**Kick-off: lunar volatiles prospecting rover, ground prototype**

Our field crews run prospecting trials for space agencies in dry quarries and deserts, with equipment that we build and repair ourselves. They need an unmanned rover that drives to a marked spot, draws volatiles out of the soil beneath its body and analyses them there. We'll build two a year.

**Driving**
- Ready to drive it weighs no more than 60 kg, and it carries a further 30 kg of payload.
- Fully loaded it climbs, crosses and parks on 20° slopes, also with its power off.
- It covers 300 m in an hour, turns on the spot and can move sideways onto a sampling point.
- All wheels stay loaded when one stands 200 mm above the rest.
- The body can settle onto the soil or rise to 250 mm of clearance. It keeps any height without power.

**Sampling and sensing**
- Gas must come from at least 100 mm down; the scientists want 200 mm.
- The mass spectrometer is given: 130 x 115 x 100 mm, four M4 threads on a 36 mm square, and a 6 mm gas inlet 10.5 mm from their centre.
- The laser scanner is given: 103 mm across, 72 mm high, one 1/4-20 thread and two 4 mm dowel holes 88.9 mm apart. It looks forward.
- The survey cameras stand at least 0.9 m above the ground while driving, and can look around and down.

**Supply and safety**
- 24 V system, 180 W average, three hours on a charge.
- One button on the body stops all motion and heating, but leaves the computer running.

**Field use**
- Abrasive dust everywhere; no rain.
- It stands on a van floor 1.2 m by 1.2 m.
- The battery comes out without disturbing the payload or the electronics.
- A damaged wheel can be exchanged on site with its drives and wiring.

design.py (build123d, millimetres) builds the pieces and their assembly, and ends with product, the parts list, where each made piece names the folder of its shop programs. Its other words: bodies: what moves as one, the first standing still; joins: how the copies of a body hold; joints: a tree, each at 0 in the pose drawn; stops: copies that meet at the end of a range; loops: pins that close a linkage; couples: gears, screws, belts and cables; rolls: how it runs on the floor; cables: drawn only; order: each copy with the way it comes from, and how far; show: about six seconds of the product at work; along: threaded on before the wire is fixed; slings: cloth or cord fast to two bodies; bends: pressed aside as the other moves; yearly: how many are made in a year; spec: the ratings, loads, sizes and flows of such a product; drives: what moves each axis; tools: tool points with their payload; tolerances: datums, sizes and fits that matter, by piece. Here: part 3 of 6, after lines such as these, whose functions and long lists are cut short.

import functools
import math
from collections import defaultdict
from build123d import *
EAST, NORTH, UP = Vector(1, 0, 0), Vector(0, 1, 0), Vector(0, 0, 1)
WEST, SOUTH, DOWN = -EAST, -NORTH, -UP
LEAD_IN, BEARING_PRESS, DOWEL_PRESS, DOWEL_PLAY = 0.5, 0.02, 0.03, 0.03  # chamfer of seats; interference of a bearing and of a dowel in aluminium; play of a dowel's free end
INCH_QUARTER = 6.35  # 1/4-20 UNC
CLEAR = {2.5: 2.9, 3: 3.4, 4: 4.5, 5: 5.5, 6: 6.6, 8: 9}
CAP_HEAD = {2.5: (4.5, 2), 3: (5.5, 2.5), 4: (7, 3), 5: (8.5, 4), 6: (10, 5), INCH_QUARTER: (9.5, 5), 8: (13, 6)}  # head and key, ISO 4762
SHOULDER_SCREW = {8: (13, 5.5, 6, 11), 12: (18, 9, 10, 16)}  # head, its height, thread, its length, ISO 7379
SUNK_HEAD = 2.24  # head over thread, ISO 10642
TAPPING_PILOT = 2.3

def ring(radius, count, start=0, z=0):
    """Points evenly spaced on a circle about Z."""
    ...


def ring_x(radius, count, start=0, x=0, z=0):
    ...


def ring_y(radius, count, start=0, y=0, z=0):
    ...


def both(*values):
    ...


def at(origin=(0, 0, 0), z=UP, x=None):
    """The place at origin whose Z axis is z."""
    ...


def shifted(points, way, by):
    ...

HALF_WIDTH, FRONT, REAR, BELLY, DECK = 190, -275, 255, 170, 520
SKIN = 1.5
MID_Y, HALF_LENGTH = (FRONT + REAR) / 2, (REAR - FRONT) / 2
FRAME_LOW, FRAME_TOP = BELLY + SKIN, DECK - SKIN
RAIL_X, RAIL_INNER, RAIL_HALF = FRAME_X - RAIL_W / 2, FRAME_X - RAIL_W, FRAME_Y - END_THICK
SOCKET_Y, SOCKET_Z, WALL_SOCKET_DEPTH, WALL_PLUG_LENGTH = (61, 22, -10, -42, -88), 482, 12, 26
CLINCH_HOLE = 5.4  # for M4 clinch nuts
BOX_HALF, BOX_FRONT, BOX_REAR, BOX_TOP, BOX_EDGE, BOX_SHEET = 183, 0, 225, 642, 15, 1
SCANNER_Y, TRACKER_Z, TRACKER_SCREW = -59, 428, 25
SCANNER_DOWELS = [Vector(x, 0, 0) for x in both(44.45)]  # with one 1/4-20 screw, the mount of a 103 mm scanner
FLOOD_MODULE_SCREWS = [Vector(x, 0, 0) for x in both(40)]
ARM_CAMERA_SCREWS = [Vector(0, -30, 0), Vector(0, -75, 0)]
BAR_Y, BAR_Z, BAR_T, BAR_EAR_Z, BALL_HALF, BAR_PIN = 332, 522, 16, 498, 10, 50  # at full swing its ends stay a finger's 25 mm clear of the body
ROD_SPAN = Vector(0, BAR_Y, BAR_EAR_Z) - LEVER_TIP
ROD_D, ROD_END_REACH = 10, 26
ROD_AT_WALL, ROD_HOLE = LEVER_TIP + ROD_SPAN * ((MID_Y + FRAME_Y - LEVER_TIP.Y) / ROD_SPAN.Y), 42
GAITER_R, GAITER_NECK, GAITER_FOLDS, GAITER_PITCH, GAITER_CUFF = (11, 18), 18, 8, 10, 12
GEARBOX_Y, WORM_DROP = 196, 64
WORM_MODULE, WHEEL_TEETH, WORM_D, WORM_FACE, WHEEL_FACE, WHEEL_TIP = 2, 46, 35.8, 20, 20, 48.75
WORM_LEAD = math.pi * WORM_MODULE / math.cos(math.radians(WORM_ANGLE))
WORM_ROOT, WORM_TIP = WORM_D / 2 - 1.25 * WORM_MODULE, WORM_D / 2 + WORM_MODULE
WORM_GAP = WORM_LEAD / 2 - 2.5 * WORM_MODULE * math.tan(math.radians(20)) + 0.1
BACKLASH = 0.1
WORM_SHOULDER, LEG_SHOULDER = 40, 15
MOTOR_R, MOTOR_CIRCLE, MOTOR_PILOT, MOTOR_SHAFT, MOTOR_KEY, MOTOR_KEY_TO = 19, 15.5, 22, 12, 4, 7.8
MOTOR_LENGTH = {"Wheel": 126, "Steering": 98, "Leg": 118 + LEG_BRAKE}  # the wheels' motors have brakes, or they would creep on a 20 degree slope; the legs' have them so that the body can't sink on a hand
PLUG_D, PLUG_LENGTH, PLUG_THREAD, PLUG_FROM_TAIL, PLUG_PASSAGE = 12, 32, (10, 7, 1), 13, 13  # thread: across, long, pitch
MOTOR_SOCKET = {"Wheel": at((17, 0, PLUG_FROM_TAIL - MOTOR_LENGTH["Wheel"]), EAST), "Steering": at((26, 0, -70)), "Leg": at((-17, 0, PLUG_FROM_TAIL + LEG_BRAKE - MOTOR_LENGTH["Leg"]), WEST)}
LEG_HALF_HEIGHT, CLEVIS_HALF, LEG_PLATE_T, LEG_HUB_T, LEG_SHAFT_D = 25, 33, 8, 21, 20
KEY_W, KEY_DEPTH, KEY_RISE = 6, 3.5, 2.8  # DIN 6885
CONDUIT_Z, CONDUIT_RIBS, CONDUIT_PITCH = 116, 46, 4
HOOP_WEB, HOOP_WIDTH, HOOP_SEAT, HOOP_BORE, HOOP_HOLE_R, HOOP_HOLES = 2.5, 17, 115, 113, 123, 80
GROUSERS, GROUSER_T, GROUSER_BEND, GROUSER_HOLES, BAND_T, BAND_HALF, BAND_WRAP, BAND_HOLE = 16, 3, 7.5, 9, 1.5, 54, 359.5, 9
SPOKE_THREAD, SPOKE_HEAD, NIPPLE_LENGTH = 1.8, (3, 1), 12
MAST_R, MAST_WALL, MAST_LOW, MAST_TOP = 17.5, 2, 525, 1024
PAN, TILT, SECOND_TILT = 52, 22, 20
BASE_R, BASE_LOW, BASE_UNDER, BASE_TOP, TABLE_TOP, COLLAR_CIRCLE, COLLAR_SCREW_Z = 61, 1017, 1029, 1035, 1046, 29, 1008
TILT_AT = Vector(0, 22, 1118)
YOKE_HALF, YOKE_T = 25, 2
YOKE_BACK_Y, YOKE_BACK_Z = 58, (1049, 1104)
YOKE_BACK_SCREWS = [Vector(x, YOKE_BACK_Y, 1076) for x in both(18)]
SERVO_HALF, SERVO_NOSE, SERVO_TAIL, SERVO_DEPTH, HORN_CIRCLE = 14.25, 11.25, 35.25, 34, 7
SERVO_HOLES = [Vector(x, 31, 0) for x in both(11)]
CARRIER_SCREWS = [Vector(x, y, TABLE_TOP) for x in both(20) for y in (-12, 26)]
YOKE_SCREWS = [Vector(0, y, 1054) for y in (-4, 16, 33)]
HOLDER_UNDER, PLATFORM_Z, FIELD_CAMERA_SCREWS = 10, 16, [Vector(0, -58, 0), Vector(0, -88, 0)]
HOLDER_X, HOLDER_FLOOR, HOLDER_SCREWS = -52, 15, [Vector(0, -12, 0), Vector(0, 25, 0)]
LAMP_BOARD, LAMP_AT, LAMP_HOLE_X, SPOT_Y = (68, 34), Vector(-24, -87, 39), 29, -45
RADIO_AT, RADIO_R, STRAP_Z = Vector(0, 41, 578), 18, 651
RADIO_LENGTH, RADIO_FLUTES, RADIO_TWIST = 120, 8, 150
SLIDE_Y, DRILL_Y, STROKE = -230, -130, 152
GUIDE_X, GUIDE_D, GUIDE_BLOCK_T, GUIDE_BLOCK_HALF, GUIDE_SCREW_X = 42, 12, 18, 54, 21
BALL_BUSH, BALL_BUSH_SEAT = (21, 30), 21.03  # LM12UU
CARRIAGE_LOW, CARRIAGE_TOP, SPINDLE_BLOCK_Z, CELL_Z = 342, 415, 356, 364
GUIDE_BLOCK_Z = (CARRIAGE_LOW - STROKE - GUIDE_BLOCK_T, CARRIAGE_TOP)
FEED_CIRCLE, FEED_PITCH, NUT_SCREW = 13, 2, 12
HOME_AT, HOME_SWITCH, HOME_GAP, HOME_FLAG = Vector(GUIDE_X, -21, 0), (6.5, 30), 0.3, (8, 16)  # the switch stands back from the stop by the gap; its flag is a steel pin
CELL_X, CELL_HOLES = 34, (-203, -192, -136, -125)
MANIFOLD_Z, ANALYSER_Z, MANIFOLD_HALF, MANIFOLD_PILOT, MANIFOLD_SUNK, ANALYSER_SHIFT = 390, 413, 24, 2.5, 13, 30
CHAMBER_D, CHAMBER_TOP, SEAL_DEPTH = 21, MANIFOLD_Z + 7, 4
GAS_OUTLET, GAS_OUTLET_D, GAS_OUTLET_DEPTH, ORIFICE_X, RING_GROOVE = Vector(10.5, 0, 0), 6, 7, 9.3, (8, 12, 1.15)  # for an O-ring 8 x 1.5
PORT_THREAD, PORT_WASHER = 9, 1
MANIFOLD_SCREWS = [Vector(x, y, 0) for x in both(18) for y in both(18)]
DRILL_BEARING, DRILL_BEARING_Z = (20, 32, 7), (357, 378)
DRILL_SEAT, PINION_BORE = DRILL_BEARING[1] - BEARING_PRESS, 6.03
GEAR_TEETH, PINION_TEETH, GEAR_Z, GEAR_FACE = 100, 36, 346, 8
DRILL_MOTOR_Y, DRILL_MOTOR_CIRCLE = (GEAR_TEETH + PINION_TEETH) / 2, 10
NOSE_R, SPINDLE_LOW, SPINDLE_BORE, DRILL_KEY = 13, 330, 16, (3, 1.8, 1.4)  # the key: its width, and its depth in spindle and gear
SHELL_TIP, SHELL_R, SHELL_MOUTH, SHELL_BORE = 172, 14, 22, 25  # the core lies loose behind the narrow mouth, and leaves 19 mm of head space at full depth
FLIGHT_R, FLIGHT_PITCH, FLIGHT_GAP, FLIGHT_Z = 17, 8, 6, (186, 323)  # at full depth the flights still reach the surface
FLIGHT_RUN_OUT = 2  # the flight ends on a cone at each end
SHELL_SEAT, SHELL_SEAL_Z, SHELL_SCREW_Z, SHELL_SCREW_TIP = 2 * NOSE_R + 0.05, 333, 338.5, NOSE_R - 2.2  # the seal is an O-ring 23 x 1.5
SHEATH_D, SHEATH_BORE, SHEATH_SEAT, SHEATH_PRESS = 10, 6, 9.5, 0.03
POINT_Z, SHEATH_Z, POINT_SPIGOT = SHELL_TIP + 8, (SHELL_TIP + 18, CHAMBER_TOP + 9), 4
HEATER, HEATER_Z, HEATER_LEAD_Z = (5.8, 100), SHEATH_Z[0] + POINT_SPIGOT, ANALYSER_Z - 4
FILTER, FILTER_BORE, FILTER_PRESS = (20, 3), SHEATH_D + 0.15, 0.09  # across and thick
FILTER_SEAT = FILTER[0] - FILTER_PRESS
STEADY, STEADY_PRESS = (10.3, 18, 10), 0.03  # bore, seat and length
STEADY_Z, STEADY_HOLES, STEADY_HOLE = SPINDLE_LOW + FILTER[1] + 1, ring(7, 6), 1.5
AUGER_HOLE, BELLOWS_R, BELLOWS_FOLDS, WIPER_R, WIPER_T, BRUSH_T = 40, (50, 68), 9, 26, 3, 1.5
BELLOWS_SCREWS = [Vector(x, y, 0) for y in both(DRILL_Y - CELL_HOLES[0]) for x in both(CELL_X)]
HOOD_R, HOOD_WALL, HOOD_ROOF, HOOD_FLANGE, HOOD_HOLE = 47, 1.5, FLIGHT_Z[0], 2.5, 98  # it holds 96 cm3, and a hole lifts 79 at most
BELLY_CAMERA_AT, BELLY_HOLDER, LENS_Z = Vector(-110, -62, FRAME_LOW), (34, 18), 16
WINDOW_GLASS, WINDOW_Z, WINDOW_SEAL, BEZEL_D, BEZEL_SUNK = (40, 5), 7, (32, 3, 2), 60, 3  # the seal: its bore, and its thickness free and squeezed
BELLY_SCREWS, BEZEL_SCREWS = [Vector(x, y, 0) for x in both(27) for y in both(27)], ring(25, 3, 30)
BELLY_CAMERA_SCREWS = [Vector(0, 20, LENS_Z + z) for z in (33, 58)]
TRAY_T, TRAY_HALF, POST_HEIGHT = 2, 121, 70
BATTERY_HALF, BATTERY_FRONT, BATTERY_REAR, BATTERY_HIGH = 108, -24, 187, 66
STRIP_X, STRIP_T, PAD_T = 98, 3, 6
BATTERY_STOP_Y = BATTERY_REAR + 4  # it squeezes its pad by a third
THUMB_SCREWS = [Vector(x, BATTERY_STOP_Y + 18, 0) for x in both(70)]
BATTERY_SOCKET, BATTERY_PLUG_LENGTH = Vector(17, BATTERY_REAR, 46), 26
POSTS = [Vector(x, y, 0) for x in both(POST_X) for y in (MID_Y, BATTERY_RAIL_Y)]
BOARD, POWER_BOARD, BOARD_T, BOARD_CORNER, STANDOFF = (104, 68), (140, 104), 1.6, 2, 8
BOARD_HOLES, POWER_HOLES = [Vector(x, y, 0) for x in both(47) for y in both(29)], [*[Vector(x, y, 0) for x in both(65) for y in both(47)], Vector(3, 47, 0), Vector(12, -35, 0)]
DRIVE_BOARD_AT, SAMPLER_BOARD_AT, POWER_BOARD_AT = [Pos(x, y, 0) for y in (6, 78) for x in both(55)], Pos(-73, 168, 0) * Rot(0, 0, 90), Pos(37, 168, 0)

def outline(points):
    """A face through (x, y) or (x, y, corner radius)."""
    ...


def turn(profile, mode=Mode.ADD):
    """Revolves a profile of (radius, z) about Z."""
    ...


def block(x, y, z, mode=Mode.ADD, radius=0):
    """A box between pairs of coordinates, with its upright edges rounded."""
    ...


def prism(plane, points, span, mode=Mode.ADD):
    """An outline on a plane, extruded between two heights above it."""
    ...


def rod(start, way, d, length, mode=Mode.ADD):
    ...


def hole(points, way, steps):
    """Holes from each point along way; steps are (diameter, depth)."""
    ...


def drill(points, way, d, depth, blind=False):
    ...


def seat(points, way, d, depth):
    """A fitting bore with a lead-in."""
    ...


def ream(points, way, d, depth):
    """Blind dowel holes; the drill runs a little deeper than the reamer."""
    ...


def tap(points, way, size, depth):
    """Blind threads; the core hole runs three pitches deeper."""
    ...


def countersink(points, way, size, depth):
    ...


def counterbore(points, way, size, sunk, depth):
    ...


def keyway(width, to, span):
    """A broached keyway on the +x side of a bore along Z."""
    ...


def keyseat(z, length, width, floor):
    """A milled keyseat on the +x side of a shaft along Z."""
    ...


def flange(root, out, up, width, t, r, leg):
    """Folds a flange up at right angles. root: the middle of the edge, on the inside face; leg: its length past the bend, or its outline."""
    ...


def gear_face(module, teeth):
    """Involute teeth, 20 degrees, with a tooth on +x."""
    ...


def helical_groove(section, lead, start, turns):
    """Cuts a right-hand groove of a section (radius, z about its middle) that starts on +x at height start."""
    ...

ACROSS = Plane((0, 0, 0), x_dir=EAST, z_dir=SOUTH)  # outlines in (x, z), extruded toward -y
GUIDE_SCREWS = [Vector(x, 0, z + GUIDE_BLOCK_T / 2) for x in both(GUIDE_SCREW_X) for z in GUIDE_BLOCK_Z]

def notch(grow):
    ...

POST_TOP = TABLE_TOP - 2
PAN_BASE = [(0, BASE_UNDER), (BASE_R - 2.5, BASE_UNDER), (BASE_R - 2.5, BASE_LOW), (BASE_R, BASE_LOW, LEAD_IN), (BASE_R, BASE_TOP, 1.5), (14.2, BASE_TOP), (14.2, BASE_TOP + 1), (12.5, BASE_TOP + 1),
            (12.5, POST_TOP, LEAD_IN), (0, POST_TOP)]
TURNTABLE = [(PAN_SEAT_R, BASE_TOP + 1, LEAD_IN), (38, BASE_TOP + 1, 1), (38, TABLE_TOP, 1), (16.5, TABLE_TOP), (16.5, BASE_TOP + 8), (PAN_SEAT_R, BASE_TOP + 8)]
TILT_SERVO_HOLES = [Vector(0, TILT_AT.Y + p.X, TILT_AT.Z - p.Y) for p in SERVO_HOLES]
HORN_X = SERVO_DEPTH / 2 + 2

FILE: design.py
def make_pan_base():
    with BuildPart() as base:
        turn(PAN_BASE)
        drill(ring(COLLAR_CIRCLE, 4, 45, BASE_UNDER), UP, 4, BASE_TOP - BASE_UNDER)
        counterbore(ring(HORN_CIRCLE, 4, 45, BASE_UNDER), UP, 2.5, 6, POST_TOP - BASE_UNDER)
    return base.part


def make_turntable():
    with BuildPart() as table:
        turn(TURNTABLE)
        counterbore(shifted(CARRIER_SCREWS, DOWN, 10), UP, 3, 7, 10)
    return table.part


def make_servo_carrier():
    shelf = TABLE_TOP + SERVO_DEPTH + 2.75
    with BuildPart() as carrier:
        block(both(YOKE_HALF), (-17, 44), (TABLE_TOP, shelf), radius=2)
        block(both(YOKE_HALF), (4, 44), (shelf, shelf + 12), radius=2)
        block(both(SERVO_HALF + 0.2), (-SERVO_NOSE - 0.2, SERVO_TAIL + 0.2), (TABLE_TOP, TABLE_TOP + SERVO_DEPTH), Mode.SUBTRACT)
        drill([(0, 0, TABLE_TOP)], UP, 23, SERVO_DEPTH + 2.75)
        block(both(SERVO_DEPTH / 2 + 0.1), (TILT_AT.Y - SERVO_HALF - 0.2, TILT_AT.Y + SERVO_HALF + 0.2), (shelf, shelf + 12), Mode.SUBTRACT)
        drill(CARRIER_SCREWS, UP, TAPPING_PILOT, 9)
        drill([(0, 44, z) for z in (1064, 1089)], SOUTH, 8, 9)  # ways for the servos' leads
        for p in YOKE_BACK_SCREWS:
            rod(p, SOUTH, 8, YOKE_BACK_Y - 43)
        drill(YOKE_BACK_SCREWS, SOUTH, TAPPING_PILOT, 9)
        for side in (-1, 1):
            drill(shifted(YOKE_SCREWS, EAST, side * YOKE_HALF), WEST * side, TAPPING_PILOT, 9)
            drill(shifted(TILT_SERVO_HOLES, EAST, side * YOKE_HALF), WEST * side, CLEAR[2.5], 9)
    return carrier.part


def make_yoke_plate():
    with BuildPart() as plate:
        prism(Plane.YZ, [(-8, TABLE_TOP + 0.5, 2), (57, TABLE_TOP + 0.5, 2), (55, 1105, 20), (38, 1143, 16), (6, 1143, 16), (-8, 1112, 20)], (0, YOKE_T))
        prism(Plane.YZ, [(44, 1060), (51, 1060), (50, 1077), (35, 1107), (27, 1099), (19, 1100), (13, 1110), (10, 1107), (16, 1093), (32, 1093), (34, 1097), (44, 1075)], (0, YOKE_T), Mode.SUBTRACT)
        drill(YOKE_SCREWS, EAST, CLEAR[3], YOKE_T)
        drill(TILT_SERVO_HOLES, EAST, CLEAR[2.5], YOKE_T)
        drill([(0, 12, 1071), (0, -3, 1100)], EAST, CLEAR[3], YOKE_T)
    return plate.part


def make_yoke_back():
    low, high = YOKE_BACK_Z
    with BuildPart() as plate:
        prism(ACROSS, [(-YOKE_HALF, low, 2), (YOKE_HALF, low, 2), (YOKE_HALF, high, 2), (-YOKE_HALF, high, 2)], (-YOKE_BACK_Y - YOKE_T, -YOKE_BACK_Y))
        prism(ACROSS, [(-7, low + 7, 4), (7, low + 7, 4), (7, high - 7, 4), (-7, high - 7, 4)], (-YOKE_BACK_Y - YOKE_T, -YOKE_BACK_Y), Mode.SUBTRACT)  # way for the servos' leads
        drill(YOKE_BACK_SCREWS, NORTH, CLEAR[3], YOKE_T)
    return plate.part


HOLDER = Pos(HOLDER_X, 0, 0) * Rot(SECOND_TILT, 0, 0)


def make_tilt_cradle():
    half, under = YOKE_HALF - 0.5, PLATFORM_Z - 6
    with BuildPart() as holder:
        prism(Plane.YZ, [(-30, HOLDER_UNDER, 2), (47, HOLDER_UNDER, 2), (47, 17), (22, 22, 30), (8, 46), (8, 65, 2), (-30, 65, 2)], both(24))
        block(both(21.3), (-27, 48), (HOLDER_FLOOR, HOLDER_FLOOR + 42.6), Mode.SUBTRACT)
        drill([(0, -30, HOLDER_FLOOR + 21)], NORTH, 30, 4)
        drill(shifted(HOLDER_SCREWS, UP, HOLDER_FLOOR), DOWN, CLEAR[4], HOLDER_FLOOR - HOLDER_UNDER)
    with BuildPart() as cradle:
        prism(Plane.YZ, [(-100, under), (-19, under), (-19, 62), (-25, 62), (-25, PLATFORM_Z), (-100, PLATFORM_Z)], both(half))
        block((HOLDER_X + 22.5, -half), (-24, -15), (42, 58))
        for y in (-48, -68, -78):
            block(both(half), (y - 1.5, y + 1.5), (under - 7, under))  # ribs
        for side in (-1, 1):
            prism(Plane.YZ, [(13, -19.5, 12), (-44, under + 1), (-22, under + 1), (-22, 32), (13, 10, 12)], sorted((side * HORN_X, side * half)))
            counterbore(ring_x(HORN_CIRCLE, 4, 45, side * half), WEST * side, 2.5, 2.6, half - HORN_X)
        add(HOLDER * holder.part)
        drill(shifted(FIELD_CAMERA_SCREWS, UP, PLATFORM_Z), DOWN, CLEAR[4], 6)
        drill([(0, -19, 40)], SOUTH, 14, 6)
    return cradle.part


def make_radio_saddle():
    with BuildPart() as saddle:
        block(both(10), (12, RADIO_AT.Y - 12), both(12))
        rod((0, 0, -12), UP, 2 * MAST_R, 24, Mode.SUBTRACT)
        rod((0, RADIO_AT.Y, -12), UP, 2 * RADIO_R, 24, Mode.SUBTRACT)
    return saddle.part


def board(size, holes):
    with BuildPart() as pcb:
        block(both(size[0] / 2), both(size[1] / 2), (0, BOARD_T), radius=BOARD_CORNER)
        drill(holes, UP, 3.2, BOARD_T)
    return pcb.part


LAMP_HOLES = [Vector(x, 0, 0) for x in both(LAMP_HOLE_X)]


def make_lamp_board():
    return board(LAMP_BOARD, LAMP_HOLES)


# ---------------------------------------------------------------- sampler

FRAME_INSIDE = MID_Y - RAIL_HALF - SLIDE_Y
GUIDE_ROD_Z = (GUIDE_BLOCK_Z[0], GUIDE_BLOCK_Z[1] + GUIDE_BLOCK_T)
SPINDLE_CLIP, GEAR_TOP, COLLAR_Z = DRILL_BEARING_Z[1] + 7, GEAR_Z + GEAR_FACE, FLIGHT_Z[1] + FLIGHT_GAP + 0.5
GEAR_BORE, SHELL_SCREWS = 2 * NOSE_R + 0.02, ring(1, 2, 90)
DRILL_SPINDLE = [(FILTER_SEAT / 2, SPINDLE_LOW, 0.3), (NOSE_R, SPINDLE_LOW, 1), (NOSE_R, SHELL_SEAL_Z - 1), (NOSE_R - 1.2, SHELL_SEAL_Z - 1), (NOSE_R - 1.2, SHELL_SEAL_Z + 1), (NOSE_R, SHELL_SEAL_Z + 1),
                 (NOSE_R, GEAR_TOP), (NOSE_R + 1.5, GEAR_TOP), (NOSE_R + 1.5, GEAR_TOP + 1.5), (11.8, GEAR_TOP + 1.5), (11.8, DRILL_BEARING_Z[0]), (10, DRILL_BEARING_Z[0]),
                 (10, SPINDLE_CLIP), (9.5, SPINDLE_CLIP), (9.5, SPINDLE_CLIP + 1.3), (10, SPINDLE_CLIP + 1.3), (10, MANIFOLD_Z + 5, LEAD_IN), (SPINDLE_BORE / 2, MANIFOLD_Z + 5),
                 (SPINDLE_BORE / 2, STEADY_Z + STEADY[2]), (STEADY[1] / 2, STEADY_Z + STEADY[2]), (STEADY[1] / 2, SPINDLE_LOW + FILTER[1], 0.3), (FILTER_SEAT / 2, SPINDLE_LOW + FILTER[1])]
AUGER_SHELL = [(SHELL_MOUTH / 2, SHELL_TIP), (SHELL_MOUTH / 2 + 0.3, SHELL_TIP), (SHELL_R, SHELL_TIP + 7), (SHELL_R, FLIGHT_Z[0]), (FLIGHT_R, FLIGHT_Z[0] + FLIGHT_RUN_OUT),
               (FLIGHT_R, FLIGHT_Z[1] - FLIGHT_RUN_OUT), (SHELL_R, FLIGHT_Z[1]), (SHELL_R, COLLAR_Z), (FLIGHT_R, COLLAR_Z), (FLIGHT_R, GEAR_Z, LEAD_IN), (SHELL_SEAT / 2, GEAR_Z, 1),
               (SHELL_SEAT / 2, COLLAR_Z), (SHELL_BORE / 2, COLLAR_Z - 0.5), (SHELL_BORE / 2, SHELL_TIP + 8), (SHELL_MOUTH / 2, SHELL_TIP + 7.1)]
HEATER_SHEATH = [(SHEATH_BORE / 2, SHEATH_Z[0]), (SHEATH_D / 2, SHEATH_Z[0]), (SHEATH_D / 2, CHAMBER_TOP - 3), ((SHEATH_SEAT + SHEATH_PRESS) / 2, CHAMBER_TOP - 2),
                 ((SHEATH_SEAT + SHEATH_PRESS) / 2, SHEATH_Z[1], LEAD_IN), (SHEATH_BORE / 2, SHEATH_Z[1])]
HEATER_POINT = [(0, POINT_Z), (0.5, POINT_Z), (SHEATH_D / 2, SHEATH_Z[0] - 2), (SHEATH_D / 2, SHEATH_Z[0]), (SHEATH_BORE / 2 - 0.1, SHEATH_Z[0]), (SHEATH_BORE / 2 - 0.1, HEATER_Z, LEAD_IN), (0, HEATER_Z)]
STEADY_BUSH = [(STEADY[0] / 2, 0, LEAD_IN), ((STEADY[1] + STEADY_PRESS) / 2, 0), ((STEADY[1] + STEADY_PRESS) / 2, STEADY[2], 0.3), (STEADY[0] / 2, STEADY[2], LEAD_IN)]
PORTS = ((WEST, MANIFOLD_Z + 8), (EAST, ANALYSER_Z - 8), (SOUTH, MANIFOLD_Z + 8))  # gauge before the orifice, gauge after it, reference gas


def make_guide_block():
    with BuildPart() as part:
        prism(Plane.XY, [(-GUIDE_BLOCK_HALF, FRAME_INSIDE), (GUIDE_BLOCK_HALF, FRAME_INSIDE), (GUIDE_BLOCK_HALF, 18, 12), (-GUIDE_BLOCK_HALF, 18, 12)], (0, GUIDE_BLOCK_T))
        seat([(x, 0, GUIDE_BLOCK_T) for x in both(GUIDE_X)], DOWN, GUIDE_D, GUIDE_BLOCK_T)
        drill([(0, 0, 0)], UP, 12, GUIDE_BLOCK_T)
        drill([HOME_AT], UP, HOME_SWITCH[0] + 0.1, GUIDE_BLOCK_T)
        drill([(x, 2, 0) for x in both(23)], UP, 16, GUIDE_BLOCK_T)  # lightening
        counterbore(ring(FEED_CIRCLE, 4, 45), UP, 3, 11, GUIDE_BLOCK_T)
        tap([(p.X, FRAME_INSIDE, GUIDE_BLOCK_T / 2) for p in GUIDE_SCREWS[::2]], NORTH, 4, 11.5)
        for side in (-1, 1):
            drill([(side * GUIDE_BLOCK_HALF, 0, GUIDE_BLOCK_T / 2)], WEST * side, 4, GUIDE_BLOCK_HALF - GUIDE_X)  # set screws for the rods
    return part.part


def make_carriage():
    """Two towers hold the ball bushes; the nose of one carries the home switch's flag."""
    tower = [(5, -27, 4), (15, -6, 12), (15, 15, 15), (-15, 15, 15), (-15, -6, 12), (-5, -27, 4)]
    arm = CELL_HOLES[1] + 6 - SLIDE_Y
    half = [*[(GUIDE_X + x, y, r) for x, y, r in tower[:2]], (GUIDE_X + 15, 13, 12), (CELL_X + 7, 30, 10), (CELL_X + 7, arm, 4), (CELL_X - 7, arm, 4), (CELL_X - 7, 18, 9)]
    with BuildPart() as carriage:
        prism(Plane.XY, half + [(-x, y, r) for x, y, r in half[::-1]], (CARRIAGE_LOW, CELL_Z))
        for centre in both(GUIDE_X):
            prism(Plane.XY, [(centre + x, y, r) for x, y, r in tower], (CELL_Z, CARRIAGE_TOP))
        seat([(x, 0, CARRIAGE_TOP) for x in both(GUIDE_X)], DOWN, BALL_BUSH_SEAT, CARRIAGE_TOP - CARRIAGE_LOW)
        ream([HOME_AT + UP * CARRIAGE_TOP], DOWN, HOME_FLAG[0] - DOWEL_PRESS, HOME_FLAG[1])
        drill([(0, 0, CELL_Z)], DOWN, 16.2, CELL_Z - CARRIAGE_LOW)
        tap([(x, 0, CELL_Z) for x in both(NUT_SCREW)], DOWN, 3, 7)
        tap([(x, y - SLIDE_Y, CELL_Z) for x in both(CELL_X) for y in CELL_HOLES[:2]], DOWN, 4, 9.5)
        tap([p + Vector(0, DRILL_Y - SLIDE_Y, CARRIAGE_LOW) for p in BELLOWS_SCREWS[:2]], UP, 4, 8)
    return carriage.part


def make_spindle_block():
    m, wing, tail = MANIFOLD_HALF, CELL_X + 7, DRILL_MOTOR_Y + 16
    half = [(m, -m, 4), (m, -12, 3.5), (wing, -12, 3), (wing, 11, 3), (m, 11, 3.5), (m, m), (16, tail, 12)]
    with BuildPart() as part:
        prism(Plane.XY, half + [(-p[0], *p[1:]) for p in half[::-1]], (SPINDLE_BLOCK_Z, CELL_Z))
        block(both(m), both(m), (CELL_Z, MANIFOLD_Z), radius=4)
        seat([(0, 0, SPINDLE_BLOCK_Z)], UP, DRILL_SEAT, DRILL_BEARING_Z[0] + 7 - SPINDLE_BLOCK_Z)
        seat([(0, 0, MANIFOLD_Z)], DOWN, DRILL_SEAT, MANIFOLD_Z - DRILL_BEARING_Z[1])
        drill([(0, 0, MANIFOLD_Z)], DOWN, 28, MANIFOLD_Z - SPINDLE_BLOCK_Z)
        counterbore(shifted(MANIFOLD_SCREWS, UP, SPINDLE_BLOCK_Z), UP, 4, MANIFOLD_SUNK, MANIFOLD_Z - SPINDLE_BLOCK_Z)
        drill([(x, y - DRILL_Y, CELL_Z) for x in both(CELL_X) for y in CELL_HOLES[2:]], DOWN, 4, CELL_Z - SPINDLE_BLOCK_Z)
        drill([(0, DRILL_MOTOR_Y, CELL_Z)], DOWN, 12, CELL_Z - SPINDLE_BLOCK_Z)
        countersink([p + NORTH * DRILL_MOTOR_Y for p in ring(DRILL_MOTOR_CIRCLE, 2, 0, SPINDLE_BLOCK_Z)], UP, 3, CELL_Z - SPINDLE_BLOCK_Z)
    return part.part


def make_drill_spindle():
    with BuildPart() as spindle:
        turn(DRILL_SPINDLE)
        keyseat(GEAR_Z + GEAR_FACE / 2, 6, DRILL_KEY[0], NOSE_R - DRILL_KEY[1])
        for out in SHELL_SCREWS:
            drill([out * SHELL_SCREW_TIP + UP * SHELL_SCREW_Z], out, 4.2, 3)  # the set screws' ends stand in these, and drive the shell both ways
    return spindle.part


def make_auger_shell():
    """The dried core runs out of its mouth when it is spun over the soil; the reference gas blows the filter clear."""
    section = [(SHELL_R + 0.1, -FLIGHT_GAP / 2), (FLIGHT_R + 1, -FLIGHT_GAP / 2), (FLIGHT_R + 1, FLIGHT_GAP / 2), (SHELL_R + 0.1, FLIGHT_GAP / 2)]
    with BuildPart() as shell:
        turn(AUGER_SHELL)
        helical_groove(section, FLIGHT_PITCH, FLIGHT_Z[0] - 4, (FLIGHT_Z[1] - FLIGHT_Z[0]) // FLIGHT_PITCH + 1)
        for out in SHELL_SCREWS:
            drill([out * FLIGHT_R + UP * SHELL_SCREW_Z], -out, 4, 5)
    return shell.part


def make_heater_sheath():
    """Takes the feed's thrust and the stones' blows off the heater."""
    return make_turned(HEATER_SHEATH)


def make_heater_point():
    return make_turned(HEATER_POINT)


def make_steady_bush():
    """Turns with the spindle, and backs the sheath up when a stone presses it aside; the gas passes by its holes."""
    with BuildPart() as bush:
        turn(STEADY_BUSH)
        drill(STEADY_HOLES, UP, STEADY_HOLE, STEADY[2])
    return bush.part

def make_drill_gear():
    with BuildPart() as gear:
        extrude(gear_face(1, GEAR_TEETH), GEAR_FACE)
        seat([(0, 0, GEAR_FACE)], DOWN, GEAR_BORE, GEAR_FACE)
        keyway(DRILL_KEY[0], NOSE_R + DRILL_KEY[2], (0, GEAR_FACE))
        drill(ring(31, 6, 30), UP, 22, GEAR_FACE)
    return gear.part


def make_drill_pinion():
    with BuildPart() as pinion:
        extrude(gear_face(1, PINION_TEETH), GEAR_FACE)
        seat([(0, 0, GEAR_FACE)], DOWN, PINION_BORE, GEAR_FACE)
        keyway(2, 4, (0, GEAR_FACE))
    return pinion.part


def make_manifold():
    with BuildPart() as manifold:
        block(both(MANIFOLD_HALF), both(MANIFOLD_HALF), (MANIFOLD_Z, ANALYSER_Z), radius=4)
        turn([(0, MANIFOLD_Z - MANIFOLD_PILOT), (DRILL_SEAT / 2 - 0.02, MANIFOLD_Z - MANIFOLD_PILOT), (DRILL_SEAT / 2 - 0.02, MANIFOLD_Z), (0, MANIFOLD_Z)])  # centres the seal in the bearings' bore
        seat([(0, 0, MANIFOLD_Z - MANIFOLD_PILOT)], UP, 26, SEAL_DEPTH)
        drill([(0, 0, MANIFOLD_Z)], UP, CHAMBER_D, CHAMBER_TOP - MANIFOLD_Z)
        seat([(0, 0, CHAMBER_TOP)], UP, SHEATH_SEAT, SHEATH_Z[1] - CHAMBER_TOP)  # the heater's sheath stands on its floor
        drill([(0, 0, SHEATH_Z[1])], UP, 5, HEATER_LEAD_Z + 0.5 - SHEATH_Z[1], blind=True)
        drill([(0, MANIFOLD_HALF, HEATER_LEAD_Z)], SOUTH, 4, MANIFOLD_HALF - 1)  # the heater's leads
        drill([GAS_OUTLET + UP * ANALYSER_Z], DOWN, GAS_OUTLET_D, GAS_OUTLET_DEPTH)
        with BuildSketch(Plane(GAS_OUTLET + UP * ANALYSER_Z)):
            Circle(RING_GROOVE[1] / 2)
            Circle(RING_GROOVE[0] / 2, mode=Mode.SUBTRACT)
        extrude(amount=-RING_GROOVE[2], mode=Mode.SUBTRACT)
        drill([(ORIFICE_X, 0, CHAMBER_TOP)], UP, 1.5, ANALYSER_Z - GAS_OUTLET_DEPTH - CHAMBER_TOP)  # orifice
        for out, z in PORTS:
            drill([out * MANIFOLD_HALF + UP * z], -out, 8, PORT_THREAD + 1)
            drill([out * MANIFOLD_HALF + UP * z], -out, 6.75, 15, blind=True)
        drill(shifted(MANIFOLD_SCREWS, UP, MANIFOLD_Z), UP, CLEAR[4], ANALYSER_Z - MANIFOLD_Z)
    return manifold.part


def eared_disc(r, ears, span):
    """A disc with an ear for each pair of the bellows' screws."""
    corner = BELLOWS_SCREWS[-1] + Vector(7, 7, 0)
    rod((0, 0, span[0]), UP, 2 * r, span[1] - span[0])
    block(both(corner.X), (-corner.Y, corner.Y if ears > 1 else 0), span, radius=6)


def make_bellows_plate():
    """Under the carriage, at the top of the bellows that keeps dust out of the body."""
    with BuildPart() as plate:
        eared_disc(BELLOWS_R[1] + 3, 1, (0, SKIN))
        drill([(0, 0, 0)], UP, AUGER_HOLE, SKIN)
        drill(BELLOWS_SCREWS[:2], UP, CLEAR[4], SKIN)
    return plate.part


def make_bellows_ring():
    """On the floor, at the foot of the bellows."""
    with BuildPart() as plate:
        eared_disc(BELLOWS_R[1] + 3, 2, (0, SKIN))
        drill([(0, 0, 0)], UP, HOOD_HOLE, SKIN)
        drill(BELLOWS_SCREWS, UP, CLINCH_HOLE, SKIN)
    return plate.part


def make_spoil_hood():
    """Open below: the brush under its roof sweeps the spoil out of the flutes, and it stays on the ground when the rover rises. With the hood off, the bellows can be cleaned."""
    with BuildPart() as hood:
        eared_disc(HOOD_R + 9, 2, (BELLY - HOOD_FLANGE, BELLY))
        turn([(0, BELLY), (HOOD_R + HOOD_WALL, BELLY), (HOOD_R + HOOD_WALL, HOOD_ROOF + HOOD_WALL, 1), (0, HOOD_ROOF + HOOD_WALL)])
        turn([(0, BELLY - HOOD_FLANGE), (HOOD_R, BELLY - HOOD_FLANGE), (HOOD_R, HOOD_ROOF, 1), (0, HOOD_ROOF)], Mode.SUBTRACT)
        drill([(0, 0, HOOD_ROOF)], UP, AUGER_HOLE, HOOD_WALL)
        countersink(shifted(BELLOWS_SCREWS, UP, BELLY - HOOD_FLANGE), UP, 4, HOOD_FLANGE)
    return hood.part


def make_belly_camera_holder():
    """The lens stands back behind a window, which is sealed by a foam ring and changed from below."""
    (half, high), seal_top = BELLY_HOLDER, WINDOW_Z + WINDOW_GLASS[1] + WINDOW_SEAL[2]
    with BuildPart() as holder:
        block(both(half), both(half), (0, high), radius=7)
        block(both(20), (20, 24), (high, LENS_Z + 68))
        seat([(0, 0, 0)], UP, BEZEL_D + 0.6, WINDOW_Z)
        seat([(0, 0, WINDOW_Z)], UP, WINDOW_GLASS[0] + 0.6, seal_top - WINDOW_Z)
        drill([(0, 0, 0)], UP, WINDOW_SEAL[0], high)
        drill(BELLY_SCREWS + BEZEL_SCREWS, UP, TAPPING_PILOT, high)
        drill(BELLY_CAMERA_SCREWS, NORTH, CLEAR[4], 4)
    return holder.part


def make_window_bezel():
    """Flush with the floor's underside."""
    with BuildPart() as bezel:
        turn([(20, -SKIN), (BEZEL_D / 2, -SKIN), (BEZEL_D / 2, WINDOW_Z, LEAD_IN), (17, WINDOW_Z), (17, WINDOW_Z - 2)])
        counterbore(shifted(BEZEL_SCREWS, DOWN, SKIN), UP, 3, BEZEL_SUNK, WINDOW_Z + SKIN)
    return bezel.part


# ---------------------------------------------------------------- battery and boards

def make_battery_tray():
    with BuildPart() as tray:
        block(both(TRAY_HALF), (BATTERY_FRONT + TRAY_T, BATTERY_STOP_Y + 28), (0, TRAY_T))
        flange((0, BATTERY_FRONT + TRAY_T, TRAY_T), SOUTH, UP, 2 * TRAY_HALF, TRAY_T, TRAY_T, 20)
        drill(POSTS, UP, CLEAR[5], TRAY_T)
        drill(THUMB_SCREWS, UP, CLINCH_HOLE, TRAY_T)
        block(both(STRIP_X - 12), (MID_Y + 12, BATTERY_STOP_Y - 4), (0, TRAY_T), Mode.SUBTRACT, 10)
    return tray.part


def make_battery_stop():
    with BuildPart() as stop:
        block(both(82), (BATTERY_STOP_Y + 2 * TRAY_T, BATTERY_STOP_Y + 28), (0, TRAY_T))
        flange((0, BATTERY_STOP_Y + 2 * TRAY_T, TRAY_T), SOUTH, UP, 164, TRAY_T, TRAY_T, 22)
        drill(THUMB_SCREWS, UP, CLEAR[4], TRAY_T)
    return stop.part


BOARD_SCREWS = [(place * Pos(p)).position for place, holes in (*[(place, BOARD_HOLES) for place in (*DRIVE_BOARD_AT, SAMPLER_BOARD_AT)], (POWER_BOARD_AT, POWER_HOLES)) for p in holes]


def make_board_tray():
    with BuildPart() as tray:
        block(both(TRAY_HALF), (-32, 224), (0, TRAY_T), radius=6)
        drill(POSTS, UP, CLEAR[5], TRAY_T)
        drill(BOARD_SCREWS, UP, 4.2, TRAY_T)  # for M3 clinch standoffs
        with BuildSketch():
            with Locations(*DRIVE_BOARD_AT, SAMPLER_BOARD_AT):
                RectangleRounded(80, 50, 8)
            with Locations(POWER_BOARD_AT * Pos(0, 5)):
                RectangleRounded(116, 66, 8)
        extrude(amount=TRAY_T, mode=Mode.SUBTRACT)
    return tray.part


def make_battery_pad():
    with BuildPart() as pad:
        block(both(60), both(8), (0, PAD_T), radius=3)
    return pad.part


def make_drive_board():
    return board(BOARD, BOARD_HOLES)


def make_sampler_board():
    return board(BOARD, BOARD_HOLES)


def make_power_board():
    return board(POWER_BOARD, POWER_HOLES)


# ---------------------------------------------------------------- bought parts, by their outsides

def hexagon(across, span, mode=Mode.ADD):
    prism(Plane.XY, [(p.X, p.Y) for p in ring(across / math.sqrt(3), 6)], span, mode)


def make_screw(kind, d, length):
    r, tip = d / 2, (d / 2, -length, 0.11 * d)
    with BuildPart() as screw:
        if kind == "Cap":
            head, key = CAP_HEAD[d]
            turn([(0, -length), tip, (r, 0), (head / 2, 0), (head / 2, d, 0.1 * d), (0, d)])
            hexagon(key, (0.45 * d, d), Mode.SUBTRACT)
        elif kind == "Button":
            turn([(0, -length), tip, (r, 0), (0.95 * d, 0), (0.95 * d, 0.08 * d), (0.86 * d, 0.22 * d), (0.42 * d, 0.55 * d), (0, 0.55 * d)])
            hexagon(CAP_HEAD[d][1] * 0.8, (0.2 * d, d), Mode.SUBTRACT)
        elif kind == "Countersunk":
            turn([(0, -length), tip, (r, -0.62 * d), (SUNK_HEAD * r, 0), (0, 0)])
            hexagon(CAP_HEAD[d][1] * 0.8, (-0.45 * d, 0), Mode.SUBTRACT)
        elif kind == "Set":
            turn([(0, -length), (r, -length, 0.19 * d), (r, 0, 0.11 * d), (0, 0)])
            hexagon(r, (-0.4 * d, 0), Mode.SUBTRACT)
        else:
            turn([(0, -length), (0.3, -length), (r, 0.8 * d - length), (r, 0), (0.95 * d, 0), (0.95 * d, 0.48 * d), (0.62 * d, 0.83 * d), (0, 0.83 * d)])
    return screw.part


def make_shoulder_screw(d, length):
    head, high, thread, reach = SHOULDER_SCREW[d]
    with BuildPart() as screw:
        turn([(0, -length - reach), (thread / 2, -length - reach, 0.6), (thread / 2, -length), (d / 2 - 0.02, -length, 0.3), (d / 2 - 0.02, 0), (head / 2, 0), (head / 2, high, 0.5), (0, high)])
        hexagon(d / 2, (0.3 * d, d), Mode.SUBTRACT)
    return screw.part


def make_nut(d, across, high, collar=0):
    with BuildPart() as nut:
        hexagon(across, (0, high))
        if collar:
            turn([(0, high), (0.47 * across, high), (0.4 * across, high + collar), (0, high + collar)])
        drill([(0, 0, 0)], UP, d, high + collar)
    return nut.part


def make_turned(profile):
    with BuildPart() as part:
        turn(profile)
    return part.part


def make_sleeve(bore, outside, length):
    return make_turned([(bore / 2, 0), (outside / 2, 0), (outside / 2, length), (bore / 2, length)])


def make_dowel(d, length):
    return make_turned([(0, 0), (d / 2, 0, d / 10), (d / 2, length, d / 10), (0, length)])


def make_flanged_bush(bore, outside, length, rim, thick):
    return make_turned([(bore / 2, -length), (outside / 2, -length, 0.3), (outside / 2, 0), (rim / 2, 0), (rim / 2, thick), (bore / 2, thick)])


def make_inner_ring(bore, outside, width):
    return make_sleeve(bore, bore + 0.317 * (outside - bore), width)


def make_outer_ring(bore, outside, width):
    r = (bore + 0.317 * (outside - bore)) / 2 + 0.25
    return make_turned([(r, 0), (outside / 2, 0, 0.3), (outside / 2, width, 0.3), (r, width)])


def make_circlip(groove, outside, thick):
    with BuildPart() as clip:
        revolve(Plane.XZ * outline([(groove / 2, 0), (outside / 2, 0), (outside / 2, thick), (groove / 2, thick)]), Axis.Z, 335)
    return clip.part


def make_key(form, width, length):
    with BuildPart() as key:
        w = width / 2 - 0.01
        prism(Plane.YZ, [(i * w, j * (length / 2 - 0.05), w if form == "A" else 0.3) for i, j in ((-1, -1), (1, -1), (1, 1), (-1, 1))], (0, width))
    return key.part


def make_rivet():
    grip = HOOP_WEB + GROUSER_T
    return make_turned([(0, -grip - 1.8), (1.6, -grip - 1.4), (2.6, -grip), (1.5, -grip), (1.5, 0), (2.6, 0), (1.6, 1.4), (0, 1.8)])


def make_edge_trim():
    with BuildPart() as trim:
        prism(ACROSS, notch(3), (-BOX_SHEET - 1.5, 1.5))
        prism(ACROSS, notch(3), (-BOX_SHEET, 0), Mode.SUBTRACT)
        prism(ACROSS, notch(0), (-BOX_SHEET, 0))
        prism(ACROSS, notch(-2), (-BOX_SHEET - 1.5, 1.5), Mode.SUBTRACT)
    return trim.part


def make_o_ring(bore, cord):
    with BuildPart() as seal:
        Torus((bore + cord) / 2, cord / 2)
    return seal.part


def make_nipple():
    return make_turned([(SPOKE_THREAD / 2, -NIPPLE_LENGTH), (2, -NIPPLE_LENGTH), (2, -1), (3, 0), (3, 0.8, 0.4), (SPOKE_THREAD / 2, 0.8)])


def make_board_post():
    with BuildPart() as post:
        hexagon(8, (0, POST_HEIGHT))
        rod((0, 0, 0), DOWN, 5, 10)
        drill([(0, 0, POST_HEIGHT)], DOWN, 5, 12)
    return post.part


def make_wall_socket():
    """Mounted from inside; with its nut off it leaves the wall inward, lead and all."""
    return make_turned([(0, -WALL_SOCKET_DEPTH), (7.5, -WALL_SOCKET_DEPTH), (7.5, -SKIN - 3), (10, -SKIN - 3), (10, -SKIN), (8, -SKIN), (8, 12, 0.6), (6, 12), (6, 4), (0, 4)])


def make_wall_plug():
    return make_turned([(0, 4), (5.9, 4, LEAD_IN), (5.9, 12), (8, 12), (8, 5), (10.6, 5, LEAD_IN), (10.6, 19), (7.6, WALL_PLUG_LENGTH), (0, WALL_PLUG_LENGTH)])


def make_motor_plug():
    d, deep, _ = PLUG_THREAD
    return make_turned([(0, 0.6 - deep), (d / 2, 0.6 - deep, LEAD_IN), (d / 2, 0), (PLUG_D / 2, 0), (PLUG_D / 2, PLUG_LENGTH - 8), (4.5, PLUG_LENGTH), (0, PLUG_LENGTH)])


def make_conduit():
    rib = [(5.7, 0), (5.7, CONDUIT_PITCH / 2), (4.7, CONDUIT_PITCH / 2), (4.7, CONDUIT_PITCH)]
    return make_turned([(4.2, 0), *[(r, z + i * CONDUIT_PITCH) for i in range(CONDUIT_RIBS) for r, z in rib], (4.2, CONDUIT_RIBS * CONDUIT_PITCH)])


BELLOWS_Z = (FRAME_LOW + SKIN, CARRIAGE_LOW - SKIN)


def make_bellows():
    """Sewn from discs of coated fabric; its end folds lie flat, and all close to 15 mm."""
    (inner, outer), (low, high), cloth = BELLOWS_R, BELLOWS_Z, 0.5
    half_fold = (high - low - cloth) / (2 * BELLOWS_FOLDS)
    folds = [(outer if i % 2 == 0 else inner, low + cloth / 2 + i * half_fold) for i in range(1, 2 * BELLOWS_FOLDS)]
    outside = [(inner, low), (outer + 1, low), (outer + 1, low + cloth), *[(r + 1, z) for r, z in folds], (outer + 1, high - cloth), (outer + 1, high), (inner, high)]
    return make_turned([*outside, (inner, high - cloth), (outer, high - cloth), *folds[::-1], (outer, low + cloth), (inner, low + cloth)])


def make_gaiter():
    """Its collar sits in the rear wall like a grommet; its folds follow the rod inward, and its cuff grips it."""
    (root, crest), way, skin, r = GAITER_R, -ROD_SPAN.normalized(), 1, ROD_HOLE / 2
    end, grip = GAITER_NECK + GAITER_FOLDS * GAITER_PITCH, ROD_D / 2 - 0.2
    folds = [(root if i % 2 else crest, GAITER_NECK + i * GAITER_PITCH / 2) for i in range(2 * GAITER_FOLDS)]
    collar = [(r - skin, -2), (r + 3, -2), (r + 3, 0), (r, 0), (r, SKIN), (r + 3, SKIN), (r + 3, SKIN + 2), (r - skin, SKIN + 2)]
    boot = [*folds, (grip + 2, end), (grip + 2, end + GAITER_CUFF), (grip, end + GAITER_CUFF), (grip, end), *[(radius - skin, z) for radius, z in folds[::-1]]]
    with BuildPart() as gaiter:
        for less, mode in ((0, Mode.ADD), (skin, Mode.SUBTRACT)):
            with BuildSketch(ACROSS.offset(2)):
                Circle(r - less)
            with BuildSketch(Plane(way * GAITER_NECK, x_dir=EAST, z_dir=way)):
                Circle(crest - less)
            loft(ruled=True, mode=mode)
        for profile, axis in ((collar, NORTH), (boot, way)):
            add(at(z=axis, x=EAST) * Solid.revolve(Plane.XZ * outline(profile), 360, Axis.Z))
    return gaiter.part


def make_heater_rod():
    d, length = HEATER
    return make_turned([(0, 0), (d / 2, 0, 0.3), (d / 2, length), (1.5, length), (1.5, HEATER_LEAD_Z + 0.5 - HEATER_Z), (0, HEATER_LEAD_Z + 0.5 - HEATER_Z)])


def make_battery():
    with BuildPart() as battery:
        block(both(BATTERY_HALF), (BATTERY_FRONT, BATTERY_REAR), (0, BATTERY_HIGH), radius=6)
        drill([BATTERY_SOCKET], SOUTH, 20, 11)
    return battery.part


def make_rocker_switch():
    with BuildPart() as switch:
        block(both(9.5), both(6.35), (-11, 0))
        block(both(3.9), both(2.4), (-17.1, -11))
        block(both(10.5), both(7.5), (0, 2))
        prism(ACROSS, [(-10.1, -SKIN), (10.1, -SKIN), (9.5, -7), (-9.5, -7)], both(2))
        prism(ACROSS, [(-8.3, 2), (8.3, 2), (8.3, 5.1), (-8.3, 3)], both(5))
    return switch.part


def make_data_plug():
    with BuildPart() as plug:
        turn([(0, -9), (8, -9), (8, 0), (10, 0), (10, 3), (7.5, 3), (7.5, 22, 2), (0, 22)])
        rod((0, 0, 13), NORTH, 13, 24)
        rod((0, 24, 13), NORTH, 15, 12)
        rod((0, 36, 13), NORTH, 8, 14)
    return plug.part


def motor_case(profile, shaft, screws):
    with BuildPart() as case:
        turn(profile)
        hole([(0, 0, 3)], DOWN, [(shaft + 0.06, 0), (shaft + 0.06, 9), (shaft + 2.2, 9), (shaft + 2.2, 13)])
        drill(screws, DOWN, 3, 8)
    return case.part


MOTOR_SCREWS, FEED_SCREWS, DRILL_MOTOR_SCREWS = ring(MOTOR_CIRCLE, 4, 45), ring(FEED_CIRCLE, 4, 45), ring(DRILL_MOTOR_CIRCLE, 2)


def make_gearmotor(use):
    length, socket = MOTOR_LENGTH[use], MOTOR_SOCKET[use]
    with BuildPart() as motor:
        add(motor_case([(0, -length), (16, -length, 1), (16, -52), (MOTOR_R, -52, 1), (MOTOR_R, 0, 0.5), (MOTOR_PILOT / 2, 0), (MOTOR_PILOT / 2, 2), (0, 2)], MOTOR_SHAFT, MOTOR_SCREWS))
        way = Plane(socket).z_dir
        if use == "Steering":
            block((12, socket.position.X + 7.5), both(7.5), (2 - length, socket.position.Z), radius=4)
        else:
            rod(socket.position, -way, PLUG_D + 2, 5)
        drill([socket.position], -way, *PLUG_THREAD[:2])
    return motor.part


def make_small_gearmotor(r, shaft, screws):
    return motor_case([(0, -80), (r - 1, -80, 1), (r - 1, -36), (r, -36), (r, 0, 0.5), (0, 0)], shaft, screws)


def make_motor_shaft(d, length, key, key_span):
    with BuildPart() as shaft:
        turn([(0, -9.97), (d / 2 + 1, -9.97), (d / 2 + 1, -6.03), (d / 2, -6.03), (d / 2, length, 0.5), (0, length)])
        if key:
            block((0, d / 2 + 0.375 * key), both(key / 2 - 0.02), key_span)
    return shaft.part


def worm_wheel_gap(z):
    """The room that the worm's thread sweeps out of the wheel in the plane z: at each depth, the flank point whose normal meets the pitch point."""
    pitch_r, slope = WHEEL_TEETH * WORM_LEAD / math.tau, math.tan(math.radians(20))
    root = math.sqrt((WORM_TIP + 1.2) ** 2 - z * z)
    flanks = []
    for side in (-1, 1):
        flanks.append([])
        for depth in (root - 2.7 * WORM_MODULE, root - 1.3 * WORM_MODULE, root):
            r, sunk = math.hypot(depth, z), depth - WORM_DROP + pitch_r
            along = side * ((WORM_LEAD - WORM_GAP) / 2 + BACKLASH - (r - WORM_ROOT) * slope) + WORM_LEAD * math.atan2(z, depth) / math.tau
            lean = -side * slope * depth / r - WORM_LEAD * z / (math.tau * r * r)
            met = -sunk / lean
            flanks[-1].append(Vector(pitch_r - sunk, met, z).rotate(Axis.Z, math.degrees((along - met) / pitch_r)))
    left, right = flanks
    return Wire([Edge.make_three_point_arc(*left), Edge.make_line(left[2], right[2]), Edge.make_three_point_arc(*right[::-1]), Edge.make_line(right[0], left[0])])


def make_worm_wheel():
    """Throated, so that it bears on the worm along a line."""
    half = [(10, LEG_SHOULDER, LEAD_IN), (12.2, LEG_SHOULDER), (12.2, 14), (16, 14), (16, 3), (40, 3), (41, WHEEL_FACE / 2), (WHEEL_TIP, WHEEL_FACE / 2, 1)]
    gap = Solid.make_loft([worm_wheel_gap(z * (WHEEL_FACE / 2 + 0.5)) for z in (-1, -0.5, 0, 0.5, 1)])
    with BuildPart() as wheel:
        turn([(r, -z, *edge) for r, z, *edge in half] + half[::-1])
        Torus(WORM_DROP, WORM_D / 2 - WORM_MODULE, mode=Mode.SUBTRACT)
        add([Rot(0, 0, 360 * (i + 0.5) / WHEEL_TEETH) * gap for i in range(WHEEL_TEETH)], mode=Mode.SUBTRACT, clean=False)
        block(both(LEG_SHAFT_D / 2 + KEY_RISE), both(KEY_W / 2), both(LEG_SHOULDER), Mode.SUBTRACT)  # two opposite keyways
        drill(ring(28, 6, 30, 3), DOWN, 18, 6)
    return wheel.part


def make_lead_nut():
    with BuildPart() as nut:
        turn([(5.05, -20), (8, -20, 0.5), (8, 0), (15, 0), (15, 4), (5.05, 4)])
        drill([(x, 0, 0) for x in both(NUT_SCREW)], UP, CLEAR[3], 4)
    return nut.part


def make_servo():
    with BuildPart() as case:
        block(both(SERVO_HALF), (-SERVO_NOSE, SERVO_TAIL), (-SERVO_DEPTH, 0), radius=2)
        hole([(0, 0, 0)], DOWN, [(20.4, 0), (20.4, 3), (8.06, 3), (8.06, SERVO_DEPTH - 3), (20.4, SERVO_DEPTH - 3), (20.4, SERVO_DEPTH)])
        drill(SERVO_HOLES, DOWN, 2.5, SERVO_DEPTH)
    return case.part


def make_servo_horn():
    with BuildPart() as horn:
        turn([(0, 2), (10, 2), (10, -2.95), (4, -2.95), (4, 2.95 - SERVO_DEPTH), (10, 2.95 - SERVO_DEPTH), (10, -SERVO_DEPTH - 2), (0, -SERVO_DEPTH - 2)])
        drill(ring(HORN_CIRCLE, 4, 45, 2), DOWN, 2.5, 4.95)
        drill(ring(HORN_CIRCLE, 4, 45, -SERVO_DEPTH - 2), UP, 2.5, 4.95)
    return horn.part


def make_rod_end():
    with BuildPart() as eye:
        rod((-3.5, 0, 0), EAST, 20, 7)
        rod((0, 0, 8), UP, 6, ROD_END_REACH + 5)
        Sphere(7.03, mode=Mode.SUBTRACT)
    return eye.part


def make_rod_end_ball():
    with BuildPart() as ball:
        Sphere(7, rotation=(0, 90, 0))
        rod((-BALL_HALF, 0, 0), EAST, 8.5, 2 * BALL_HALF)
        drill([(-BALL_HALF, 0, 0)], EAST, 6.05, 2 * BALL_HALF)
    return ball.part


def make_unit(x, y, z, radius, screws=(), way=UP, size=4):
    """A boxed unit with tapped holes."""
    with BuildPart() as unit:
        block(x, y, z, radius=radius)
        if screws:
            drill(screws, way, size, 9)
    return unit.part


def make_scanner():
    with BuildPart() as scanner:
        turn([(0, 0), (51.5, 0, 1.5), (51.5, 19), (47, 19), (47, 57), (51.5, 57), (51.5, 70, 2), (30, 71.7), (0, 71.7)])
        rod((0, 0, 10), Vector(-1, 0.35, 0), 12, 64)
        drill([(0, 0, 0)], UP, INCH_QUARTER, 7.2)
        drill(SCANNER_DOWELS, UP, 4.15, 5.6)
    return scanner.part


def make_tracking_camera():
    with BuildPart() as camera:
        prism(ACROSS, [(-54, -12, 4), (54, -12, 4), (54, 12, 4), (-54, 12, 4)], (0, 12.5))
        prism(ACROSS, [(-52, -10, 3), (52, -10, 3), (52, 10, 3), (-52, 10, 3)], (12, 12.5), Mode.SUBTRACT)
        drill([(x, -12, 0) for x in (-22, 42)], NORTH, 13, 1.5)
        drill([(x, 0, 0) for x in both(TRACKER_SCREW)], SOUTH, 3, 6)
    return camera.part


def make_soil_camera():
    with BuildPart() as camera:
        prism(ACROSS, [(-24, 0, 3), (24, 0, 3), (24, 48, 3), (-24, 48, 3)], (0, 96))
        for side in (-1, 1):
            for column in range(3):
                for row in range(4):
                    block(sorted((side * 22.5, side * 24)), (-31 - 30 * column, -5 - 30 * column), (6 + 10 * row, 12 + 10 * row), Mode.SUBTRACT)
        for column in range(3):
            for row in range(4):
                block((-18 + 10 * row, -12 + 10 * row), (-31 - 30 * column, -5 - 30 * column), (46.5, 48), Mode.SUBTRACT)
        rod((-10, 0, 38), NORTH, 12, 16)
        drill(ARM_CAMERA_SCREWS, UP, 4, 9)
    return camera.part


def make_soil_camera_lamps():
    with BuildPart() as lamps:
        prism(ACROSS, [(-24, 0, 3), (24, 0, 3), (24, 48, 3), (-24, 48, 3)], (96, 99))
        drill([(0, -99, 24)], NORTH, 16, 3)
        for p in ring_y(17, 8, 0, -99, 24):
            rod(p, SOUTH, 7, 2.5)
    return lamps.part


def make_floodlight_module():
    with BuildPart() as module:
        prism(ACROSS, [(-60, -32, 5), (60, -32, 5), (60, 31, 5), (-60, 31, 5)], (0, 34))
        loft([ACROSS.offset(y) * outline([(-x, -z), (x, -z), (x, z), (-x, z)]) for y, x, z in ((8, 16, 10), (34, 57, 28))], mode=Mode.SUBTRACT)
        drill(FLOOD_MODULE_SCREWS, SOUTH, 4, 9)
    return module.part


LAMP_SCREWS = [LAMP_AT + NORTH * p.X for p in LAMP_HOLES]


def make_field_camera():
    with BuildPart() as camera:
        prism(ACROSS, [(-24, PLATFORM_Z, 2), (24, PLATFORM_Z, 2), (24, PLATFORM_Z + 48, 2), (-24, PLATFORM_Z + 48, 2)], (25.5, 128))
        hole([(0, -128, PLATFORM_Z + 24)], NORTH, [(42, 0), (34, 8)])
        drill(shifted(FIELD_CAMERA_SCREWS, UP, PLATFORM_Z), UP, 4, 9)
        drill(LAMP_SCREWS, EAST, 3, 9)
        drill([(0, SPOT_Y, PLATFORM_Z + 48)], DOWN, 6, 9)
    return camera.part


def make_navigation_camera():
    with BuildPart() as camera:
        prism(ACROSS, [(-21, 0, 3), (21, 0, 3), (21, 42, 3), (-21, 42, 3)], (-50, 26.5))
        rod((0, -26.5, 21), SOUTH, 28, 6)
        for x, z in ((-9, 20), (9, 31)):
            rod((x, 50, z), NORTH, 15, 22)
            rod((x, 72, z), NORTH, 11, 10)
            rod((x, 82, z), NORTH, 7, 14)
        drill(HOLDER_SCREWS, UP, 4, 9)
    return camera.part


def make_spot_lamp_mount():
    with BuildPart() as mount:
        turn([(0, -7), (3, -7), (3, 0), (6, 0), (6, 4), (3.5, 6), (3.5, 44), (0, 44)])
        rod((0, 12, 56), SOUTH, 32, 24)
        chamfer(mount.edges().filter_by(GeomType.CIRCLE).filter_by(lambda e: e.radius > 15), 4)
        rod((-19, 0, 56), EAST, 18, 38)
        rod((0, 0, 34), SOUTH, 5, 22)
    return mount.part


def make_radio():
    top = RADIO_LENGTH
    flute = Solid.extrude_linear_with_rotation(Face(Wire.make_circle(5, Plane((RADIO_R + 3.8, 0, -1)))), (0, 0, -1), (0, 0, top + 2), RADIO_TWIST)
    with BuildPart() as radio:
        turn([(0, -32), (5, -32), (7, 0), (RADIO_R, 0, 2), (RADIO_R, top, 3), (8, top), (8, 124), (11, 124, 1), (11, 134, 1), (8, 134), (8, 140), (10, 140), (10, 421, 3), (0, 421)])
        add([Rot(0, 0, 360 * i / RADIO_FLUTES) * flute for i in range(RADIO_FLUTES)], mode=Mode.SUBTRACT, clean=False)
    return radio.part


def make_radio_strap():
    with BuildPart() as strap:
        for grow, mode in ((0.7, Mode.ADD), (0, Mode.SUBTRACT)):
            with BuildSketch(Plane.XY.offset(-4.5)):
                with BuildLine():
                    a, b = MAST_R + grow, RADIO_R + grow
                    ThreePointArc((-a, 0), (0, -a), (a, 0))
                    Line((a, 0), (b, RADIO_AT.Y))
                    ThreePointArc((b, RADIO_AT.Y), (0, RADIO_AT.Y + b), (-b, RADIO_AT.Y))
                    Line((-b, RADIO_AT.Y), (-a, 0))
                make_face()
            extrude(amount=9, mode=mode)
        rod((-10, -MAST_R - 4.7, 0), EAST, 9, 20)
    return strap.part


def make_force_cell():
    with BuildPart() as cell:
        block(both(6), (CELL_HOLES[0] - 6 - SLIDE_Y, CELL_HOLES[3] + 6 - SLIDE_Y), (0, 12))
        middle = (CELL_HOLES[1] + CELL_HOLES[2]) / 2 - SLIDE_Y
        prism(Plane.YZ, [(middle - 12, 2, 4), (middle + 12, 2, 4), (middle + 12, 10, 4), (middle - 12, 10, 4)], both(6), Mode.SUBTRACT)
        drill([(0, y - SLIDE_Y, 0) for y in CELL_HOLES], UP, CLEAR[4], 12)
    return cell.part


def make_analyser():
    with BuildPart() as analyser:
        block(both(65), (ANALYSER_SHIFT - 50, ANALYSER_SHIFT + 50), (58, 100), radius=4)
        rod((0, 0, 0), UP, 70, 58)
        drill(MANIFOLD_SCREWS, UP, 4, 9)
        drill([GAS_OUTLET], UP, GAS_OUTLET_D, 30)
    return analyser.part


def make_port_unit(d, length):
    """A gauge or gas bottle with an M8 stub."""
    return make_turned([(0, 5), (1.5, 5), (1.5, -PORT_THREAD), (4, -PORT_THREAD), (4, 0), (6.5, 0), (6.5, 6), (d / 2, 6, 1), (d / 2, length, 2), (0, length)])


def make_belly_camera():
    with BuildPart() as camera:
        block(both(20), both(20), (LENS_Z + 22, LENS_Z + 76), radius=3)
        rod((0, 0, LENS_Z), UP, 29, 22)
        drill(BELLY_CAMERA_SCREWS, SOUTH, 4, 9)
    return camera.part


def make_spot_lamp():
    with BuildPart() as lamp:
        rod((0, -12, 56), SOUTH, 23, 52)
        hole([(0, -64, 56)], NORTH, [(20, 0), (8, 8)])
    return lamp.part


# ---------------------------------------------------------------- fitting it together

PLACES, BODIES = defaultdict(list), defaultdict(list, body=[])
JOINS, JOINTS, LOOPS, COUPLES, DRIVES, STOPS, SLINGS, BENDS, TYRES, CABLES = ([] for _ in range(10))
SCREW_STANDARD = {"Cap": "ISO4762 M", "Button": "ISO7380 M", "Countersunk": "ISO10642 M", "Set": "ISO4026 M", "Tapping": "TAPPING "}
SCREWS = {}


def point(frame, p=(0, 0, 0)):
    return [round(v, 4) for v in (frame * Pos(Vector(p))).position]


def heading(frame, way):
    return [round(v, 6) for v in (frame * Pos(Vector(way))).position - frame.position]
